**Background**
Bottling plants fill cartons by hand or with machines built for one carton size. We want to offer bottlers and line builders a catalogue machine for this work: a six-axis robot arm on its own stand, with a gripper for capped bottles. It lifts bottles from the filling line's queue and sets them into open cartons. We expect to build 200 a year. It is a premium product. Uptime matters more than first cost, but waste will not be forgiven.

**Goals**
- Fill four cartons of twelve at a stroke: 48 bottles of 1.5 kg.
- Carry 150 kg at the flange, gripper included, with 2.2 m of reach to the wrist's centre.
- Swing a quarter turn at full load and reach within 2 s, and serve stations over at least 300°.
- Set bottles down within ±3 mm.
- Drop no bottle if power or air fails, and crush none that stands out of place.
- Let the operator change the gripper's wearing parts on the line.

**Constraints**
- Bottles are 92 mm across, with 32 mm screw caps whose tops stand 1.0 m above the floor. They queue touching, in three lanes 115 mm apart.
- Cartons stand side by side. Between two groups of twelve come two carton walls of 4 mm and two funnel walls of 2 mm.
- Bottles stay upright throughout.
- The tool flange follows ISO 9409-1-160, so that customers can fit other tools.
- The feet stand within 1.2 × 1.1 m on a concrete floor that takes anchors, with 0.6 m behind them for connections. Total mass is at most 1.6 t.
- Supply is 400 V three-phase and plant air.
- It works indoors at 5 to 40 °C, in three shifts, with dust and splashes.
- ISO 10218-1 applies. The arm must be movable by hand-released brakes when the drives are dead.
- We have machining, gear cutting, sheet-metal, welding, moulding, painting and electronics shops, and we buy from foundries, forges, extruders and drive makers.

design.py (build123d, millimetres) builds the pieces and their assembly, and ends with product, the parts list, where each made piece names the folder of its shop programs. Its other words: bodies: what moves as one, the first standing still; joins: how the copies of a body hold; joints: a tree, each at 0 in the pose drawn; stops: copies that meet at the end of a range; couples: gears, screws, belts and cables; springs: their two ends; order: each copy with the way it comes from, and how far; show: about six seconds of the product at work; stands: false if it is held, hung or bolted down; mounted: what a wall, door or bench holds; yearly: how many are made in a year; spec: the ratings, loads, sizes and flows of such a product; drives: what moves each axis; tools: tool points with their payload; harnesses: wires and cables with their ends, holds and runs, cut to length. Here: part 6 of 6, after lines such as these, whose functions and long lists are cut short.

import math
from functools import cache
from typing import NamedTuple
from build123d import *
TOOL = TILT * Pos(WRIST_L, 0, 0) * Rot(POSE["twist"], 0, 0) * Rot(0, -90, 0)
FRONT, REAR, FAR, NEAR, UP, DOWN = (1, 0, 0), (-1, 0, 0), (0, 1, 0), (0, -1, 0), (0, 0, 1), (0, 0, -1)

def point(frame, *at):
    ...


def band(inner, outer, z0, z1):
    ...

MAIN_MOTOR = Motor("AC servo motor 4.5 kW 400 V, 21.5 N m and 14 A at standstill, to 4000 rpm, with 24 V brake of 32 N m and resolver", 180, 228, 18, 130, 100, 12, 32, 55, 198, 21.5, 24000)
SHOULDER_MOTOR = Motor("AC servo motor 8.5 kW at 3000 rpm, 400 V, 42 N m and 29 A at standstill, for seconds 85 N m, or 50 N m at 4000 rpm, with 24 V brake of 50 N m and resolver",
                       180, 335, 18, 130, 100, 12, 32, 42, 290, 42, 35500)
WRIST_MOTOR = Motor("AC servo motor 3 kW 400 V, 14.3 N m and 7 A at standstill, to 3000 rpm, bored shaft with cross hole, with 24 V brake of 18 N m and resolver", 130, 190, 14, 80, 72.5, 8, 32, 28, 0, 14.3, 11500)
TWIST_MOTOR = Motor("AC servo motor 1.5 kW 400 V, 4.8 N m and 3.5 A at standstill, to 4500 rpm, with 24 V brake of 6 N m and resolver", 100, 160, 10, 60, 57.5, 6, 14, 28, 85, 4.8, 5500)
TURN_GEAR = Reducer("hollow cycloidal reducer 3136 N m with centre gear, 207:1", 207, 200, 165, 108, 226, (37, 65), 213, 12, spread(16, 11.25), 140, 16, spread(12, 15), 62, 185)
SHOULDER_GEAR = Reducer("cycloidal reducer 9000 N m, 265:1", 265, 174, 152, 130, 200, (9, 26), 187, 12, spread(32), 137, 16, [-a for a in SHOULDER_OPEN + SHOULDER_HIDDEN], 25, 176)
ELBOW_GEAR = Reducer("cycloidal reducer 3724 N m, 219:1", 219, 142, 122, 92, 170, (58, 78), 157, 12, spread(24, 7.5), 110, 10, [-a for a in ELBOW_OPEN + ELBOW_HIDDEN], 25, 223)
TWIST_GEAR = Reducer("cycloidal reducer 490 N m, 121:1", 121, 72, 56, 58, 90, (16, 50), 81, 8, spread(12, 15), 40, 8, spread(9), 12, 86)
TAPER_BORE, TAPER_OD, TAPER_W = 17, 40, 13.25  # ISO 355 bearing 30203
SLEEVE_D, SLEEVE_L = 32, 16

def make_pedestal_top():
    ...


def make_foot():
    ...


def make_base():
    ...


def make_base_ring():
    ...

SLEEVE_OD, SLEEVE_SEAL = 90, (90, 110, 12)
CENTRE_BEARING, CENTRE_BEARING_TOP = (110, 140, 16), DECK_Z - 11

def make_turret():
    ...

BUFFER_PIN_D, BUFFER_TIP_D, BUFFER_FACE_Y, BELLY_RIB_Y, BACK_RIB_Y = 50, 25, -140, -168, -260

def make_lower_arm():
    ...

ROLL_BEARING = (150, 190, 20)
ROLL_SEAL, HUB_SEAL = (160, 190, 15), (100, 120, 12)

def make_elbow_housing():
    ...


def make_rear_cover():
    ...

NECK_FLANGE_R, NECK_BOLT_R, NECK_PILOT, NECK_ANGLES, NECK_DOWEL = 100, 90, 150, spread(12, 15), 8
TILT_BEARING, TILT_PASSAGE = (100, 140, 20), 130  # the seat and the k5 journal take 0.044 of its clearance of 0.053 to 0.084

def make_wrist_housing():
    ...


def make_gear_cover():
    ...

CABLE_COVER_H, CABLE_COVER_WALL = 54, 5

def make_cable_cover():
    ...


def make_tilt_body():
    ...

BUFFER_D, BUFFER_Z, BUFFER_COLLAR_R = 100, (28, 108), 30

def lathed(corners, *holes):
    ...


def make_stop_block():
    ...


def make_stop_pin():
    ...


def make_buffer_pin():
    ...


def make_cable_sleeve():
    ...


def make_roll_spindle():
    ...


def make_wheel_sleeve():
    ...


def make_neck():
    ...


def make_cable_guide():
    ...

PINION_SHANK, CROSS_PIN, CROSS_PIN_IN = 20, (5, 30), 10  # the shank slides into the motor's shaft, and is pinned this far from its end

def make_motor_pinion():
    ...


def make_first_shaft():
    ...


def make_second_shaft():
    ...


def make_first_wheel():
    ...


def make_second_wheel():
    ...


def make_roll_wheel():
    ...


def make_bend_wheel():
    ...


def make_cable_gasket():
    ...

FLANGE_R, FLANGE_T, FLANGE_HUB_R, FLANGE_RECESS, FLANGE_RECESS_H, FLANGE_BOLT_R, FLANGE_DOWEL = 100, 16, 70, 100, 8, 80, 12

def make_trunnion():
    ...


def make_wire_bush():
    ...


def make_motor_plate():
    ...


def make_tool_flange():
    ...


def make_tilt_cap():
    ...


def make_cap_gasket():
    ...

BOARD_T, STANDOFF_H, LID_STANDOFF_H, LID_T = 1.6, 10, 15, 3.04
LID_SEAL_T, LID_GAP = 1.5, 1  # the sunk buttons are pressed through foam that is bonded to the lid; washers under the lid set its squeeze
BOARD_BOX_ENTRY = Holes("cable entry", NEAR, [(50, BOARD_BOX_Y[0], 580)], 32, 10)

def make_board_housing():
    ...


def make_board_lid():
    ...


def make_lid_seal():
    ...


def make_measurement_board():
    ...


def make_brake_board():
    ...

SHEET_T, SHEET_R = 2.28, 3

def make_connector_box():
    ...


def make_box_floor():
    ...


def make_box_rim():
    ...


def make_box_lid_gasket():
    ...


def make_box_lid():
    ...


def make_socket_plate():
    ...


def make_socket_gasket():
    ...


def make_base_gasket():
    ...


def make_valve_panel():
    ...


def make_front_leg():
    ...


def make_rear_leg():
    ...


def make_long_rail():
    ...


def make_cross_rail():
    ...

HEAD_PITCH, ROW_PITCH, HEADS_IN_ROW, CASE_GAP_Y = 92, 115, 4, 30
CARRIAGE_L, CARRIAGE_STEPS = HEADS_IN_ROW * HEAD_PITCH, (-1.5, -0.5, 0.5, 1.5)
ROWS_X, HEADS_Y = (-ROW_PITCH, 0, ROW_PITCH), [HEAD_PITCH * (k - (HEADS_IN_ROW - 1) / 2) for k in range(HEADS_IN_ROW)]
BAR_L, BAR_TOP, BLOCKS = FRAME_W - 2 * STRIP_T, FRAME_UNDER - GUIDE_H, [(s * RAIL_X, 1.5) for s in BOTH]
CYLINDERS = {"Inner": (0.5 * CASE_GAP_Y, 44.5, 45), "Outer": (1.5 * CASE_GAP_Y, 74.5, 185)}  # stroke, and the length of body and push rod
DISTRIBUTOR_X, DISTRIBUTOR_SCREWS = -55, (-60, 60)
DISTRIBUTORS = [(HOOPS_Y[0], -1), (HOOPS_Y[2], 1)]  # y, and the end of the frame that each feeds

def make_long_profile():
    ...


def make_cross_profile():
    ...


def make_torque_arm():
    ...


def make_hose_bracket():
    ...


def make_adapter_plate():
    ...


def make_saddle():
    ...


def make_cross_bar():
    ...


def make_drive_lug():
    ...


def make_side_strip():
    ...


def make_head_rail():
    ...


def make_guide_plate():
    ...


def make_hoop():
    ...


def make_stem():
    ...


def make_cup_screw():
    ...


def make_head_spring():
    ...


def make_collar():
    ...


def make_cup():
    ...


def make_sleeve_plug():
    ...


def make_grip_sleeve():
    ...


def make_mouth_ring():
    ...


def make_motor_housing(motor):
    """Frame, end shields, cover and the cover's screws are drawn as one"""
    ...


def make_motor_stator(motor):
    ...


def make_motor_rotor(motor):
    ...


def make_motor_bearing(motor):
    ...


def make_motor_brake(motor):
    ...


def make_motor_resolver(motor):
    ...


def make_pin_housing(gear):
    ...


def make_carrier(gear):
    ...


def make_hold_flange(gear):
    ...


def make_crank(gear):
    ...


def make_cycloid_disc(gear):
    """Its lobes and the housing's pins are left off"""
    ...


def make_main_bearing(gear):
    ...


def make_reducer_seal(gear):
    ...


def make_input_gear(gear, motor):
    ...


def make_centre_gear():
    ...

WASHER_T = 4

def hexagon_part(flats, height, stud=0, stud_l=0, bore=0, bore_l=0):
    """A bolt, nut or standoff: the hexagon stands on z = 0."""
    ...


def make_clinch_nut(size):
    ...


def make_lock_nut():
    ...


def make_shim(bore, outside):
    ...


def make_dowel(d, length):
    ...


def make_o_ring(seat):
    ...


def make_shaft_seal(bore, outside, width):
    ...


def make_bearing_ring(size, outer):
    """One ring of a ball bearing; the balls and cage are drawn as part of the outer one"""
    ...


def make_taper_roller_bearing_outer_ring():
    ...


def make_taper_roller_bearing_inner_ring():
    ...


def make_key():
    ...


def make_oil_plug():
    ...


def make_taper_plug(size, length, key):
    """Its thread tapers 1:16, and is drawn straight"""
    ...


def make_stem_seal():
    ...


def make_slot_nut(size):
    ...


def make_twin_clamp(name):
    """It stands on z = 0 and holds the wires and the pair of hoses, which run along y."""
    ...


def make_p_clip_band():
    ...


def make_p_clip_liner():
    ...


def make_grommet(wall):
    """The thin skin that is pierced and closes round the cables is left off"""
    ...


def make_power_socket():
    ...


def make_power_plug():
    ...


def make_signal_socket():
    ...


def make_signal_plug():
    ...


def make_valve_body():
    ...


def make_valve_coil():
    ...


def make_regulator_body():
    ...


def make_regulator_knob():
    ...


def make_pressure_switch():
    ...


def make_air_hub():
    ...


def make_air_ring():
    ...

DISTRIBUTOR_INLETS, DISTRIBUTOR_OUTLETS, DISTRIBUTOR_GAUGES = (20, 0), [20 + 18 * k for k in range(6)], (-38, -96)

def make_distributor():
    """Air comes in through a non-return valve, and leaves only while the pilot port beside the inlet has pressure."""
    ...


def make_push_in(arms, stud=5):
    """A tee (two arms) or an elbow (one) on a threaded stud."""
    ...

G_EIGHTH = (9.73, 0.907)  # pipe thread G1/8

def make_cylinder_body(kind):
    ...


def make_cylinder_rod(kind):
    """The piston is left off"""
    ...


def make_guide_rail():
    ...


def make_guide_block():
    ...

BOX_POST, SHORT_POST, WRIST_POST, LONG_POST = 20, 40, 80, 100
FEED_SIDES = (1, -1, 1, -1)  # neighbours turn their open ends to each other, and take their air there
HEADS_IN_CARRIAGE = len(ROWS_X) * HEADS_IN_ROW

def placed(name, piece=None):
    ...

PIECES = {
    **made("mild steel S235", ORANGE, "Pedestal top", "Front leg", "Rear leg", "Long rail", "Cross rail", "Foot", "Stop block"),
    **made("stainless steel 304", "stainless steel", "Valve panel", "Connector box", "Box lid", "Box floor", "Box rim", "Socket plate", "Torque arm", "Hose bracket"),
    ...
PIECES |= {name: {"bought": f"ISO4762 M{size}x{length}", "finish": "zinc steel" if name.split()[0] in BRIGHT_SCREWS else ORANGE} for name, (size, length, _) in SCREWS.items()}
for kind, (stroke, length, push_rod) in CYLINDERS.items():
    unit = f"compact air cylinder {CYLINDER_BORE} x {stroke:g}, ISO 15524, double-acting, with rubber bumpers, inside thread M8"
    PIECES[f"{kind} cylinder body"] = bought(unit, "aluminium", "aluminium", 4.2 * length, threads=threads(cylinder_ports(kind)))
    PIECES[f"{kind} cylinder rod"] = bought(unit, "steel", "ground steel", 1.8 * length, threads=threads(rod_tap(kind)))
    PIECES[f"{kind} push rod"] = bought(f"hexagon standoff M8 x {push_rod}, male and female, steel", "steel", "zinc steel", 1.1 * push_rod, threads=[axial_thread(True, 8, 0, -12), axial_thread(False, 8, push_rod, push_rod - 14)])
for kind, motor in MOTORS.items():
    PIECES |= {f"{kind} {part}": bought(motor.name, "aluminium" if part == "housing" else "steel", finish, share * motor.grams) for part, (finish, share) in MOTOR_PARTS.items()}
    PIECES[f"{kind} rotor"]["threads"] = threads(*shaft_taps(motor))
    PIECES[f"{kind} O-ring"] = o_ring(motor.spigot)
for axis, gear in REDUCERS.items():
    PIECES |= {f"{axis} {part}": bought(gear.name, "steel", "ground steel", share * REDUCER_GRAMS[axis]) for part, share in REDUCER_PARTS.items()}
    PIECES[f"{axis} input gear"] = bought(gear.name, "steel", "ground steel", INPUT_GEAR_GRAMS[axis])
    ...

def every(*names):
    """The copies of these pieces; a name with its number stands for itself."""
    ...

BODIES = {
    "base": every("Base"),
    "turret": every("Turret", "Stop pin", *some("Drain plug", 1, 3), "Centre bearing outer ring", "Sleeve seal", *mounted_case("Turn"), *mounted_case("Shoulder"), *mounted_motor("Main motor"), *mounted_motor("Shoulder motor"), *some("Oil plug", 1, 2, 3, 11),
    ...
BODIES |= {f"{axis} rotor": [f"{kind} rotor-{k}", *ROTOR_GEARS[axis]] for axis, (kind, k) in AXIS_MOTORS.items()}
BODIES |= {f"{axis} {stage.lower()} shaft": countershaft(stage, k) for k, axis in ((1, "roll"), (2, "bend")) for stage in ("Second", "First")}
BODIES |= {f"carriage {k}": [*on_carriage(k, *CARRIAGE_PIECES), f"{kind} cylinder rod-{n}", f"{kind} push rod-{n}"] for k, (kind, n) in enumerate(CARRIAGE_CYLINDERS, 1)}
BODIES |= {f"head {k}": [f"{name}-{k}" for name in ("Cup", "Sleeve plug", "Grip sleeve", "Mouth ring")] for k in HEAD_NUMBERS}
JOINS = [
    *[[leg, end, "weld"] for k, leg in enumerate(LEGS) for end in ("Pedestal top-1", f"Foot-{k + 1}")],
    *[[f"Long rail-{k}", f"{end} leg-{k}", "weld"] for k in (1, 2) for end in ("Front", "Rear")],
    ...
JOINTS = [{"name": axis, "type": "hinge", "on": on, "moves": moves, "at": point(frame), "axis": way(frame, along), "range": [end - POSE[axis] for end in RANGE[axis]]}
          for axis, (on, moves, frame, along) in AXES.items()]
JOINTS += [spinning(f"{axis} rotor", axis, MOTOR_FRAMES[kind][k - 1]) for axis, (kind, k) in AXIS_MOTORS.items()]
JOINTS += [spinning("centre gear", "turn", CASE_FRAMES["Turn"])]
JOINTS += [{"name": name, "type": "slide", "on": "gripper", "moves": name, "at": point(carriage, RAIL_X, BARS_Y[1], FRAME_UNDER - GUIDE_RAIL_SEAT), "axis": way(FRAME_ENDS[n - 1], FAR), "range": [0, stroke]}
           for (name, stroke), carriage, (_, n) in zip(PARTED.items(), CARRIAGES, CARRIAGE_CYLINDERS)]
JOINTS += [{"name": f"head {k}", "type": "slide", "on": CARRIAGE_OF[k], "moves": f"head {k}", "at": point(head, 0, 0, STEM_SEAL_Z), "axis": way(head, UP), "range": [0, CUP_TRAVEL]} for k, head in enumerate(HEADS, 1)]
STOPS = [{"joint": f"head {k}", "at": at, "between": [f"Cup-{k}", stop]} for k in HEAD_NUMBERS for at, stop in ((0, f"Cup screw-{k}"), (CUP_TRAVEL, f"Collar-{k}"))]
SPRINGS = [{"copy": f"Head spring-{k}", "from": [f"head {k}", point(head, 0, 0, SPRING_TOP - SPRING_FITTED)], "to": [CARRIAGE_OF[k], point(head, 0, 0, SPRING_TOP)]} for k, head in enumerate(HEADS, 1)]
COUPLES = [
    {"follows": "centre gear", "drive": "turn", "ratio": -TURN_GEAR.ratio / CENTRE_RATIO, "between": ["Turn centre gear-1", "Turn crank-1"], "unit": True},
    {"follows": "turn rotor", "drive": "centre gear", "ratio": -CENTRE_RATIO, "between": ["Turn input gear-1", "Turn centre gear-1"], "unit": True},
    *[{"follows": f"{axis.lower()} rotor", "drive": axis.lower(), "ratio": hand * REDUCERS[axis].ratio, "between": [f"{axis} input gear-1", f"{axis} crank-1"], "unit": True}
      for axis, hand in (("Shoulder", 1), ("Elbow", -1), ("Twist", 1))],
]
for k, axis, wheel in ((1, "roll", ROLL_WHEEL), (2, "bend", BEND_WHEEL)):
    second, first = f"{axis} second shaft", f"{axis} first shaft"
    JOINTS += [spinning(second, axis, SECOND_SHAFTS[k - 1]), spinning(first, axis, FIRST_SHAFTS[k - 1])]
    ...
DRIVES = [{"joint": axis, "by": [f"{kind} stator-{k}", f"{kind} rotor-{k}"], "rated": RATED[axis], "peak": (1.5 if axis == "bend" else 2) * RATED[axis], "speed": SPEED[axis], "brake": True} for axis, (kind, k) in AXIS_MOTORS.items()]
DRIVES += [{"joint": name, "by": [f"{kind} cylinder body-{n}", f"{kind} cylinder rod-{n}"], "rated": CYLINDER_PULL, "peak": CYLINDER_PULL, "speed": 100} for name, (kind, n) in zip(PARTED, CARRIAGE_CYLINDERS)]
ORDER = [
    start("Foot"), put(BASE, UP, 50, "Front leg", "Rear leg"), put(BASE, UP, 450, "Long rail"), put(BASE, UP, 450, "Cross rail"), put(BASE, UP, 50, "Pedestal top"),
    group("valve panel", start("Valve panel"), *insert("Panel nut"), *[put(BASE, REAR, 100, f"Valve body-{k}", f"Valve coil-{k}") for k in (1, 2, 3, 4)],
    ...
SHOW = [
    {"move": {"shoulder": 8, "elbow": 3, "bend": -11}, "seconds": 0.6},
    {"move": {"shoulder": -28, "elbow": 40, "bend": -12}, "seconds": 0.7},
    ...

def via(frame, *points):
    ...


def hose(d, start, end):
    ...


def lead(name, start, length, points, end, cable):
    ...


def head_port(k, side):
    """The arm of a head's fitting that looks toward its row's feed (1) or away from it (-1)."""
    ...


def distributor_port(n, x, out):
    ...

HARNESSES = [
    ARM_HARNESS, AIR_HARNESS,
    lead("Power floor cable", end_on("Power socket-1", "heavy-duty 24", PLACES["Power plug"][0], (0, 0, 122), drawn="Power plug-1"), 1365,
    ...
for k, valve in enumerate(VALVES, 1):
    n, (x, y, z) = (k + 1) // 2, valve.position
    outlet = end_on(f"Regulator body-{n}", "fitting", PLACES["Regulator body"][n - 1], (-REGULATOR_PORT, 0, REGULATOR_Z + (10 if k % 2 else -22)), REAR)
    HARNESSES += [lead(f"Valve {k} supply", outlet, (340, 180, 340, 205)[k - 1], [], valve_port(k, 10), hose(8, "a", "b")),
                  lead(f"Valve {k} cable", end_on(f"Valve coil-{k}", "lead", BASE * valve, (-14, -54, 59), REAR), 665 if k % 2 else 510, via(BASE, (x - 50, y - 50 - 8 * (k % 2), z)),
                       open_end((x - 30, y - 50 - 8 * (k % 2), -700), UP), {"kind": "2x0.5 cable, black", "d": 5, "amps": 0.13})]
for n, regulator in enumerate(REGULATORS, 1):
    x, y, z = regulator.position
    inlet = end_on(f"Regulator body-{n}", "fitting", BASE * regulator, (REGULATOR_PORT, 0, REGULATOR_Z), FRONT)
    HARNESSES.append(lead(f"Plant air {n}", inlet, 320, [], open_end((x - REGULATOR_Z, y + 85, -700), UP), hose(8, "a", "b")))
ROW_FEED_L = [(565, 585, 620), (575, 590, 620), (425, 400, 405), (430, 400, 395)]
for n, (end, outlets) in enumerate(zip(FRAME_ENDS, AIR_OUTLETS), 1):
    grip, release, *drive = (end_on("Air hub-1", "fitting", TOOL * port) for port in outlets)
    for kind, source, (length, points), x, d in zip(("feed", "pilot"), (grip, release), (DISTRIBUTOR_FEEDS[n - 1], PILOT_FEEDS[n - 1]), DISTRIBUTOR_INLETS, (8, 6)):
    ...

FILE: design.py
for c, side in enumerate(FEED_SIDES):
    y, end = DISTRIBUTORS[c // 2]
    for row, x in enumerate(ROWS_X):
        first = c * HEADS_IN_CARRIAGE + row * HEADS_IN_ROW
        port = DISTRIBUTOR_OUTLETS[::end][2 * row + c % 2]
        bow = [(DISTRIBUTOR_X + end * port, y + end * 100, 45)] + [((DISTRIBUTOR_X - port + x) / 2, y + 20, -35)] * (end < 0)
        drop = (x - 26, end * CARRIAGE_L - side * 10, BAR_TOP)
        HARNESSES.append(lead(f"Row {row + 1} feed {c + 1}", distributor_port(c // 2 + 1, port, FAR), ROW_FEED_L[c][row], via(TOOL, *bow, drop), head_port(first, 1), hose(6, "a", "b")))
        HARNESSES += [lead(f"Head link {k + 1}", head_port(k - 1, -1), 62, [], head_port(k, 1), hose(6, "a", "b")) for k in range(first + 1, first + HEADS_IN_ROW)]

if __name__ == "__main__":
    assembly = Compound(children=[
        *placed("Pedestal top", make_pedestal_top()),  # Pedestal top
        *placed("Front leg", make_front_leg()),  # Front leg
        *placed("Rear leg", make_rear_leg()),  # Rear leg
        *placed("Long rail", make_long_rail()),  # Long rail
        *placed("Cross rail", make_cross_rail()),  # Cross rail
        *placed("Foot", make_foot()),  # Foot
        *placed("Valve panel", make_valve_panel()),  # Valve panel
        *placed("Base", make_base()),  # Base
        *placed("Base ring", make_base_ring()),  # Base ring
        *placed("Stop block", make_stop_block()),  # Stop block
        *placed("Connector box", make_connector_box()),  # Connector box
        *placed("Box lid", make_box_lid()),  # Box lid
        *placed("Box floor", make_box_floor()),  # Box floor
        *placed("Box rim", make_box_rim()),  # Box rim
        *placed("Socket plate", make_socket_plate()),  # Socket plate
        *placed("Cable sleeve", make_cable_sleeve()),  # Cable sleeve
        *placed("Turret", make_turret()),  # Turret
        *placed("Stop pin", make_stop_pin()),  # Stop pin
        *placed("Board housing", make_board_housing()),  # Board housing
        *placed("Board lid", make_board_lid()),  # Board lid
        *placed("Measurement board", make_measurement_board()),  # Measurement board
        *placed("Brake board", make_brake_board()),  # Brake board
        *placed("Lower arm", make_lower_arm()),  # Lower arm
        *placed("Elbow housing", make_elbow_housing()),  # Elbow housing
        *placed("Rear cover", make_rear_cover()),  # Rear cover
        *placed("Cable guide", make_cable_guide()),  # Cable guide
        *placed("Roll spindle", make_roll_spindle()),  # Roll spindle
        *placed("Wheel sleeve", make_wheel_sleeve()),  # Wheel sleeve
        *placed("Neck", make_neck()),  # Neck
        *placed("Roll wheel", make_roll_wheel()),  # Roll wheel
        *placed("Bend wheel", make_bend_wheel()),  # Bend wheel
        *placed("Second shaft", make_second_shaft()),  # Second shaft
        *placed("Second wheel", make_second_wheel()),  # Second wheel
        *placed("First shaft", make_first_shaft()),  # First shaft
        *placed("First wheel", make_first_wheel()),  # First wheel
        *placed("Motor pinion", make_motor_pinion()),  # Motor pinion
        *placed("Wrist housing", make_wrist_housing()),  # Wrist housing
        *placed("Gear cover", make_gear_cover()),  # Gear cover
        *placed("Cable cover", make_cable_cover()),  # Cable cover
        *placed("Trunnion", make_trunnion()),  # Trunnion
        *placed("Wire bush", make_wire_bush()),  # Wire bush
        *placed("Tilt body", make_tilt_body()),  # Tilt body
        *placed("Tilt cap", make_tilt_cap()),  # Tilt cap
        *placed("Motor plate", make_motor_plate()),  # Motor plate
        *placed("Tool flange", make_tool_flange()),  # Tool flange
        *placed("Torque arm", make_torque_arm()),  # Torque arm
        *placed("Adapter plate", make_adapter_plate()),  # Adapter plate
        *placed("Saddle", make_saddle()),  # Saddle
        *placed("Drive lug", make_drive_lug()),  # Drive lug
        *placed("Side strip", make_side_strip()),  # Side strip
        *placed("Long profile", make_long_profile()),  # Long profile
        *placed("Cross profile", make_cross_profile()),  # Cross profile
        *placed("Cross bar", make_cross_bar()),  # Cross bar
        *placed("Head rail", make_head_rail()),  # Head rail
        *placed("Hoop", make_hoop()),  # Hoop
        *placed("Guide plate", make_guide_plate()),  # Guide plate
        *placed("Stem", make_stem()),  # Stem
        *placed("Collar", make_collar()),  # Collar
        *placed("Cup", make_cup()),  # Cup
        *placed("Sleeve plug", make_sleeve_plug()),  # Sleeve plug
        *placed("Grip sleeve", make_grip_sleeve()),  # Grip sleeve
        *placed("Mouth ring", make_mouth_ring()),  # Mouth ring
        *placed("Buffer pin", make_buffer_pin()),  # Buffer pin
        *placed("Lid seal", make_lid_seal()),  # Lid seal
        *placed("Cable gasket", make_cable_gasket()),  # Cable gasket
        *placed("Cap gasket", make_cap_gasket()),  # Cap gasket
        *placed("Base gasket", make_base_gasket()),  # Base gasket
        *placed("Box lid gasket", make_box_lid_gasket()),  # Box lid gasket
        *placed("Socket gasket", make_socket_gasket()),  # Socket gasket
        *placed("Hose bracket", make_hose_bracket()),  # Hose bracket
        *placed("Cup screw", make_cup_screw()),  # Cup screw
        *placed("Head spring", make_head_spring()),  # Head spring
        *placed("Main motor housing", make_motor_housing(MAIN_MOTOR)),  # Main motor housing
        *placed("Main motor stator", make_motor_stator(MAIN_MOTOR)),  # Main motor stator
        *placed("Main motor rotor", make_motor_rotor(MAIN_MOTOR)),  # Main motor rotor
        *placed("Main motor bearing", make_motor_bearing(MAIN_MOTOR)),  # Main motor bearing
        *placed("Main motor brake", make_motor_brake(MAIN_MOTOR)),  # Main motor brake
        *placed("Main motor resolver", make_motor_resolver(MAIN_MOTOR)),  # Main motor resolver
        *placed("Main motor O-ring", make_o_ring(MAIN_MOTOR.spigot)),  # Main motor O-ring
        *placed("Shoulder motor housing", make_motor_housing(SHOULDER_MOTOR)),  # Shoulder motor housing
        *placed("Shoulder motor stator", make_motor_stator(SHOULDER_MOTOR)),  # Shoulder motor stator
        *placed("Shoulder motor rotor", make_motor_rotor(SHOULDER_MOTOR)),  # Shoulder motor rotor
        *placed("Shoulder motor bearing", make_motor_bearing(SHOULDER_MOTOR)),  # Shoulder motor bearing
        *placed("Shoulder motor brake", make_motor_brake(SHOULDER_MOTOR)),  # Shoulder motor brake
        *placed("Shoulder motor resolver", make_motor_resolver(SHOULDER_MOTOR)),  # Shoulder motor resolver
        *placed("Shoulder motor O-ring", make_o_ring(SHOULDER_MOTOR.spigot)),  # Shoulder motor O-ring
        *placed("Wrist motor housing", make_motor_housing(WRIST_MOTOR)),  # Wrist motor housing
        *placed("Wrist motor stator", make_motor_stator(WRIST_MOTOR)),  # Wrist motor stator
        *placed("Wrist motor rotor", make_motor_rotor(WRIST_MOTOR)),  # Wrist motor rotor
        *placed("Wrist motor bearing", make_motor_bearing(WRIST_MOTOR)),  # Wrist motor bearing
        *placed("Wrist motor brake", make_motor_brake(WRIST_MOTOR)),  # Wrist motor brake
        *placed("Wrist motor resolver", make_motor_resolver(WRIST_MOTOR)),  # Wrist motor resolver
        *placed("Wrist motor O-ring", make_o_ring(WRIST_MOTOR.spigot)),  # Wrist motor O-ring
        *placed("Twist motor housing", make_motor_housing(TWIST_MOTOR)),  # Twist motor housing
        *placed("Twist motor stator", make_motor_stator(TWIST_MOTOR)),  # Twist motor stator
        *placed("Twist motor rotor", make_motor_rotor(TWIST_MOTOR)),  # Twist motor rotor
        *placed("Twist motor bearing", make_motor_bearing(TWIST_MOTOR)),  # Twist motor bearing
        *placed("Twist motor brake", make_motor_brake(TWIST_MOTOR)),  # Twist motor brake
        *placed("Twist motor resolver", make_motor_resolver(TWIST_MOTOR)),  # Twist motor resolver
        *placed("Twist motor O-ring", make_o_ring(TWIST_MOTOR.spigot)),  # Twist motor O-ring
        *placed("Turn pin housing", make_pin_housing(TURN_GEAR)),  # Turn pin housing
        *placed("Turn carrier", make_carrier(TURN_GEAR)),  # Turn carrier
        *placed("Turn hold flange", make_hold_flange(TURN_GEAR)),  # Turn hold flange
        *placed("Turn crank", make_crank(TURN_GEAR)),  # Turn crank
        *placed("Turn cycloid disc", make_cycloid_disc(TURN_GEAR)),  # Turn cycloid disc
        *placed("Turn main bearing", make_main_bearing(TURN_GEAR)),  # Turn main bearing
        *placed("Turn output seal", make_reducer_seal(TURN_GEAR)),  # Turn output seal
        *placed("Turn input gear", make_input_gear(TURN_GEAR, MAIN_MOTOR)),  # Turn input gear
        *placed("Turn case O-ring", make_o_ring(2 * TURN_GEAR.body_r)),  # Turn case O-ring
        *placed("Shoulder pin housing", make_pin_housing(SHOULDER_GEAR)),  # Shoulder pin housing
        *placed("Shoulder carrier", make_carrier(SHOULDER_GEAR)),  # Shoulder carrier
        *placed("Shoulder hold flange", make_hold_flange(SHOULDER_GEAR)),  # Shoulder hold flange
        *placed("Shoulder crank", make_crank(SHOULDER_GEAR)),  # Shoulder crank
        *placed("Shoulder cycloid disc", make_cycloid_disc(SHOULDER_GEAR)),  # Shoulder cycloid disc
        *placed("Shoulder main bearing", make_main_bearing(SHOULDER_GEAR)),  # Shoulder main bearing
        *placed("Shoulder output seal", make_reducer_seal(SHOULDER_GEAR)),  # Shoulder output seal
        *placed("Shoulder input gear", make_input_gear(SHOULDER_GEAR, SHOULDER_MOTOR)),  # Shoulder input gear
        *placed("Shoulder case O-ring", make_o_ring(2 * SHOULDER_GEAR.body_r)),  # Shoulder case O-ring
        *placed("Elbow pin housing", make_pin_housing(ELBOW_GEAR)),  # Elbow pin housing
        *placed("Elbow carrier", make_carrier(ELBOW_GEAR)),  # Elbow carrier
        *placed("Elbow hold flange", make_hold_flange(ELBOW_GEAR)),  # Elbow hold flange
        *placed("Elbow crank", make_crank(ELBOW_GEAR)),  # Elbow crank
        *placed("Elbow cycloid disc", make_cycloid_disc(ELBOW_GEAR)),  # Elbow cycloid disc
        *placed("Elbow main bearing", make_main_bearing(ELBOW_GEAR)),  # Elbow main bearing
        *placed("Elbow output seal", make_reducer_seal(ELBOW_GEAR)),  # Elbow output seal
        *placed("Elbow input gear", make_input_gear(ELBOW_GEAR, MAIN_MOTOR)),  # Elbow input gear
        *placed("Elbow case O-ring", make_o_ring(2 * ELBOW_GEAR.body_r)),  # Elbow case O-ring
        *placed("Twist pin housing", make_pin_housing(TWIST_GEAR)),  # Twist pin housing
        *placed("Twist carrier", make_carrier(TWIST_GEAR)),  # Twist carrier
        *placed("Twist hold flange", make_hold_flange(TWIST_GEAR)),  # Twist hold flange
        *placed("Twist crank", make_crank(TWIST_GEAR)),  # Twist crank
        *placed("Twist cycloid disc", make_cycloid_disc(TWIST_GEAR)),  # Twist cycloid disc
        *placed("Twist main bearing", make_main_bearing(TWIST_GEAR)),  # Twist main bearing
        *placed("Twist output seal", make_reducer_seal(TWIST_GEAR)),  # Twist output seal
        *placed("Twist input gear", make_input_gear(TWIST_GEAR, TWIST_MOTOR)),  # Twist input gear
        *placed("Twist case O-ring", make_o_ring(2 * TWIST_GEAR.body_r)),  # Twist case O-ring
        *placed("Valve body", make_valve_body()),  # Valve body
        *placed("Valve coil", make_valve_coil()),  # Valve coil
        *placed("Regulator body", make_regulator_body()),  # Regulator body
        *placed("Regulator knob", make_regulator_knob()),  # Regulator knob
        *placed("Power socket", make_power_socket()),  # Power socket
        *placed("Power plug", make_power_plug()),  # Power plug
        *placed("Signal socket", make_signal_socket()),  # Signal socket
        *placed("Signal plug", make_signal_plug()),  # Signal plug
        *placed("Key", make_key()),  # Key
        *placed("Oil plug", make_oil_plug()),  # Oil plug
        *placed("Drain plug", make_taper_plug(16, 10, 8)),  # Drain plug
        *placed("Grease plug", make_taper_plug(10, 8, 5)),  # Grease plug
        *placed("Pressure switch", make_pressure_switch()),  # Pressure switch
        *placed("Stem seal", make_stem_seal()),  # Stem seal
        *placed("Turn clamp", make_twin_clamp("Turn clamp")),  # Turn clamp
        *placed("Twin clamp", make_twin_clamp("Twin clamp")),  # Twin clamp
        *placed("Conduit clamp", make_twin_clamp("Conduit clamp")),  # Conduit clamp
        *placed("Roll clamp", make_twin_clamp("Roll clamp")),  # Roll clamp
        *placed("Air hub", make_air_hub()),  # Air hub
        *placed("Air ring", make_air_ring()),  # Air ring
        *placed("Distributor", make_distributor()),  # Distributor
        *placed("Turn centre gear", make_centre_gear()),  # Turn centre gear
        *placed("Centre bearing inner ring", make_bearing_ring(CENTRE_BEARING, False)),  # Centre bearing inner ring
        *placed("Centre bearing outer ring", make_bearing_ring(CENTRE_BEARING, True)),  # Centre bearing outer ring
        *placed("Guide sleeve", lathed(band(12.5, SLEEVE_D / 2 - 0.1, 0, SLEEVE_L))),  # Guide sleeve
        *placed("Base washer", lathed(band(12.5, 22, 0, WASHER_T))),  # Base washer
        *placed("Base bolt", hexagon_part(36, 15, 24, 100)),  # Base bolt
        *placed("Sleeve seal", make_shaft_seal(*SLEEVE_SEAL)),  # Sleeve seal
        *placed("Roll seal", make_shaft_seal(*ROLL_SEAL)),  # Roll seal
        *placed("Hub seal", make_shaft_seal(*HUB_SEAL)),  # Hub seal
        *placed("Wall standoff", hexagon_part(5.5, STANDOFF_H, 3, 6, 3, 7)),  # Wall standoff
        *placed("Lid standoff", hexagon_part(5.5, LID_STANDOFF_H, bore=3, bore_l=LID_STANDOFF_H)),  # Lid standoff
        *placed("Buffer", lathed(band(BUFFER_PIN_D / 2, BUFFER_D / 2, *BUFFER_Z))),  # Buffer
        *placed("Cross pin", make_dowel(*CROSS_PIN)),  # Cross pin
        *placed("Panel nut", make_clinch_nut(4)),  # Panel nut
        *placed("Box lid nut", make_clinch_nut(5)),  # Box lid nut
        *placed("Socket plate nut", make_clinch_nut(5)),  # Socket plate nut
        *placed("Power socket nut", make_clinch_nut(4)),  # Power socket nut
        *placed("Signal socket nut", make_clinch_nut(3)),  # Signal socket nut
        *placed("Earth stud", lathed([(0, 0), (3, 0), (3, 11.4), (2.4, 12), (0, 12)])),  # Earth stud
        *placed("Earth nut", make_lock_nut()),  # Earth nut
        *placed("Lid washer", lathed(band(2.65, 5, 0, LID_GAP))),  # Lid washer
        *placed("Cup shim", make_shim(28, TAPER_OD)),  # Cup shim
        *placed("Roll shim", make_shim(ROLL_BEARING[0], 160)),  # Roll shim
        *placed("Tilt shim", make_shim(TILT_BEARING[0], 108)),  # Tilt shim
        *placed("Roll bearing inner ring", make_bearing_ring(ROLL_BEARING, False)),  # Roll bearing inner ring
        *placed("Roll bearing outer ring", make_bearing_ring(ROLL_BEARING, True)),  # Roll bearing outer ring
        *placed("Tilt bearing inner ring", make_bearing_ring(TILT_BEARING, False)),  # Tilt bearing inner ring
        *placed("Tilt bearing outer ring", make_bearing_ring(TILT_BEARING, True)),  # Tilt bearing outer ring
        *placed("Taper bearing cup", make_taper_roller_bearing_outer_ring()),  # Taper bearing cup
        *placed("Taper bearing cone", make_taper_roller_bearing_inner_ring()),  # Taper bearing cone
        *placed("Clip band", make_p_clip_band()),  # Clip band
        *placed("Clip liner", make_p_clip_liner()),  # Clip liner
        *placed("Cover dowel", make_dowel(6, 20)),  # Cover dowel
        *placed("Flange dowel", make_dowel(FLANGE_DOWEL, 24)),  # Flange dowel
        *placed("Adapter dowel", make_dowel(FLANGE_DOWEL, 24)),  # Adapter dowel
        *placed("Carrier dowel", make_dowel(6, 20)),  # Carrier dowel
        *placed("Neck dowel", make_dowel(NECK_DOWEL, 20)),  # Neck dowel
        *placed("Box post", hexagon_part(13, BOX_POST, 8, 12, 8, 14)),  # Box post
        *placed("Short post", hexagon_part(13, SHORT_POST, 8, 12, 8, 14)),  # Short post
        *placed("Wrist post", hexagon_part(13, WRIST_POST, 8, 12, 8, 14)),  # Wrist post
        *placed("Long post", hexagon_part(13, LONG_POST, 8, 12, 8, 14)),  # Long post
        *placed("Clamp nut", hexagon_part(13, 6.8, bore=8, bore_l=6.8)),  # Clamp nut
        *placed("Floor grommet", make_grommet(SHEET_T)),  # Floor grommet
        *placed("Housing grommet", make_grommet(BOARD_BOX_ENTRY.depth)),  # Housing grommet
        *placed("Wrist grommet", make_grommet(CABLE_COVER_WALL)),  # Wrist grommet
        *placed("Upper slot nut", make_slot_nut(8)),  # Upper slot nut
        *placed("Lower slot nut", make_slot_nut(3)),  # Lower slot nut
        *placed("Side slot nut", make_slot_nut(5)),  # Side slot nut
        *placed("Guide rail", make_guide_rail()),  # Guide rail
        *placed("Guide block", make_guide_block()),  # Guide block
        *placed("Inner cylinder body", make_cylinder_body("Inner")),  # Inner cylinder body

        *placed("Inner cylinder rod", make_cylinder_rod("Inner")),  # Inner cylinder rod
        *placed("Inner push rod", hexagon_part(13, CYLINDERS["Inner"][2], 8, 12, 8, 14)),  # Inner push rod
        *placed("Outer cylinder body", make_cylinder_body("Outer")),  # Outer cylinder body
        *placed("Outer cylinder rod", make_cylinder_rod("Outer")),  # Outer cylinder rod
        *placed("Outer push rod", hexagon_part(13, CYLINDERS["Outer"][2], 8, 12, 8, 14)),  # Outer push rod
        *placed("Cylinder tee", make_push_in(2, G_EIGHTH[0])),  # Cylinder tee
        *placed("Cylinder elbow", make_push_in(1, G_EIGHTH[0])),  # Cylinder elbow
        *placed("Push-in tee", make_push_in(2)),  # Push-in tee
        *placed("Push-in elbow", make_push_in(1)),  # Push-in elbow
        *placed("Panel screw"),  # Panel screw
        *placed("Valve screw"),  # Valve screw
        *placed("Regulator screw"),  # Regulator screw
        *placed("Box screw"),  # Box screw
        *placed("Box lid screw"),  # Box lid screw
        *placed("Socket plate screw"),  # Socket plate screw
        *placed("Switch screw"),  # Switch screw
        *placed("Power socket screw"),  # Power socket screw
        *placed("Power plug screw"),  # Power plug screw
        *placed("Signal socket screw"),  # Signal socket screw
        *placed("Ring screw"),  # Ring screw
        *placed("Stop block screw"),  # Stop block screw
        *placed("Turn carrier screw"),  # Turn carrier screw
        *placed("Turn case screw"),  # Turn case screw
        *placed("Shoulder case screw"),  # Shoulder case screw
        *placed("Shoulder carrier screw"),  # Shoulder carrier screw
        *placed("Window screw"),  # Window screw
        *placed("Earth screw"),  # Earth screw
        *placed("Elbow carrier screw"),  # Elbow carrier screw
        *placed("Elbow case screw"),  # Elbow case screw
        *placed("Twist case screw"),  # Twist case screw
        *placed("Torque arm screw"),  # Torque arm screw
        *placed("Turn gear screw"),  # Turn gear screw
        *placed("Shoulder gear screw"),  # Shoulder gear screw
        *placed("Elbow gear screw"),  # Elbow gear screw
        *placed("Twist gear screw"),  # Twist gear screw
        *placed("Main motor screw"),  # Main motor screw
        *placed("Shoulder motor screw"),  # Shoulder motor screw
        *placed("Wrist motor screw"),  # Wrist motor screw
        *placed("Twist motor screw"),  # Twist motor screw
        *placed("Board housing screw"),  # Board housing screw
        *placed("Board lid screw"),  # Board lid screw
        *placed("Measurement board screw"),  # Measurement board screw
        *placed("Brake board screw"),  # Brake board screw
        *placed("Standoff screw"),  # Standoff screw
        *placed("Roll wheel screw"),  # Roll wheel screw
        *placed("Rear cover screw"),  # Rear cover screw
        *placed("Cable guide screw"),  # Cable guide screw
        *placed("Spindle screw"),  # Spindle screw
        *placed("Wrist screw"),  # Wrist screw
        *placed("Bend wheel screw"),  # Bend wheel screw
        *placed("Trunnion screw"),  # Trunnion screw
        *placed("Gear cover screw"),  # Gear cover screw
        *placed("Cable cover screw"),  # Cable cover screw
        *placed("Tilt cap screw"),  # Tilt cap screw
        *placed("Flange screw"),  # Flange screw
        *placed("Clamp screw"),  # Clamp screw
        *placed("Clip screw"),  # Clip screw
        *placed("Gripper screw"),  # Gripper screw
        *placed("Adapter screw"),  # Adapter screw
        *placed("Profile screw"),  # Profile screw
        *placed("Bar screw"),  # Bar screw
        *placed("Saddle screw"),  # Saddle screw
        *placed("Guide rail screw"),  # Guide rail screw
        *placed("Strip screw"),  # Strip screw
        *placed("Lug screw"),  # Lug screw
        *placed("Rod screw"),  # Rod screw
        *placed("Inner cylinder screw"),  # Inner cylinder screw
        *placed("Outer cylinder screw"),  # Outer cylinder screw
        *placed("Head rail screw"),  # Head rail screw
        *placed("Hoop screw"),  # Hoop screw
        *placed("Distributor screw"),  # Distributor screw
        *placed("Bracket screw"),  # Bracket screw
        *placed("Stem screw"),  # Stem screw
    ])

product = {
    "name": "Six-axis case-packing robot with pedestal and bottle gripper",
    "yearly": 200,
    "pieces": PIECES,
    "bodies": BODIES,
    "joins": JOINS,
    "joints": JOINTS,
    "stops": STOPS,
    "springs": SPRINGS,
    "couples": COUPLES,
    "drives": DRIVES,
    "tools": [{"on": "Tool flange-1", "at": point(TOOL), "payload_kg": 150}],  # at the flange: the gripper's 77 kg and 48 bottles of 1.5 kg together
    "harnesses": HARNESSES,
    "order": ORDER,
    "show": SHOW,
    "stands": False,
    "mounted": every("Foot"),
    "spec": {"grams": 1390000, "volts": 400, "watts": 3000, "mates": [["Tool flange-1", "PCD 160"]], "loads": [{"in": "Cup-1", "bar": 2.5}]},
}
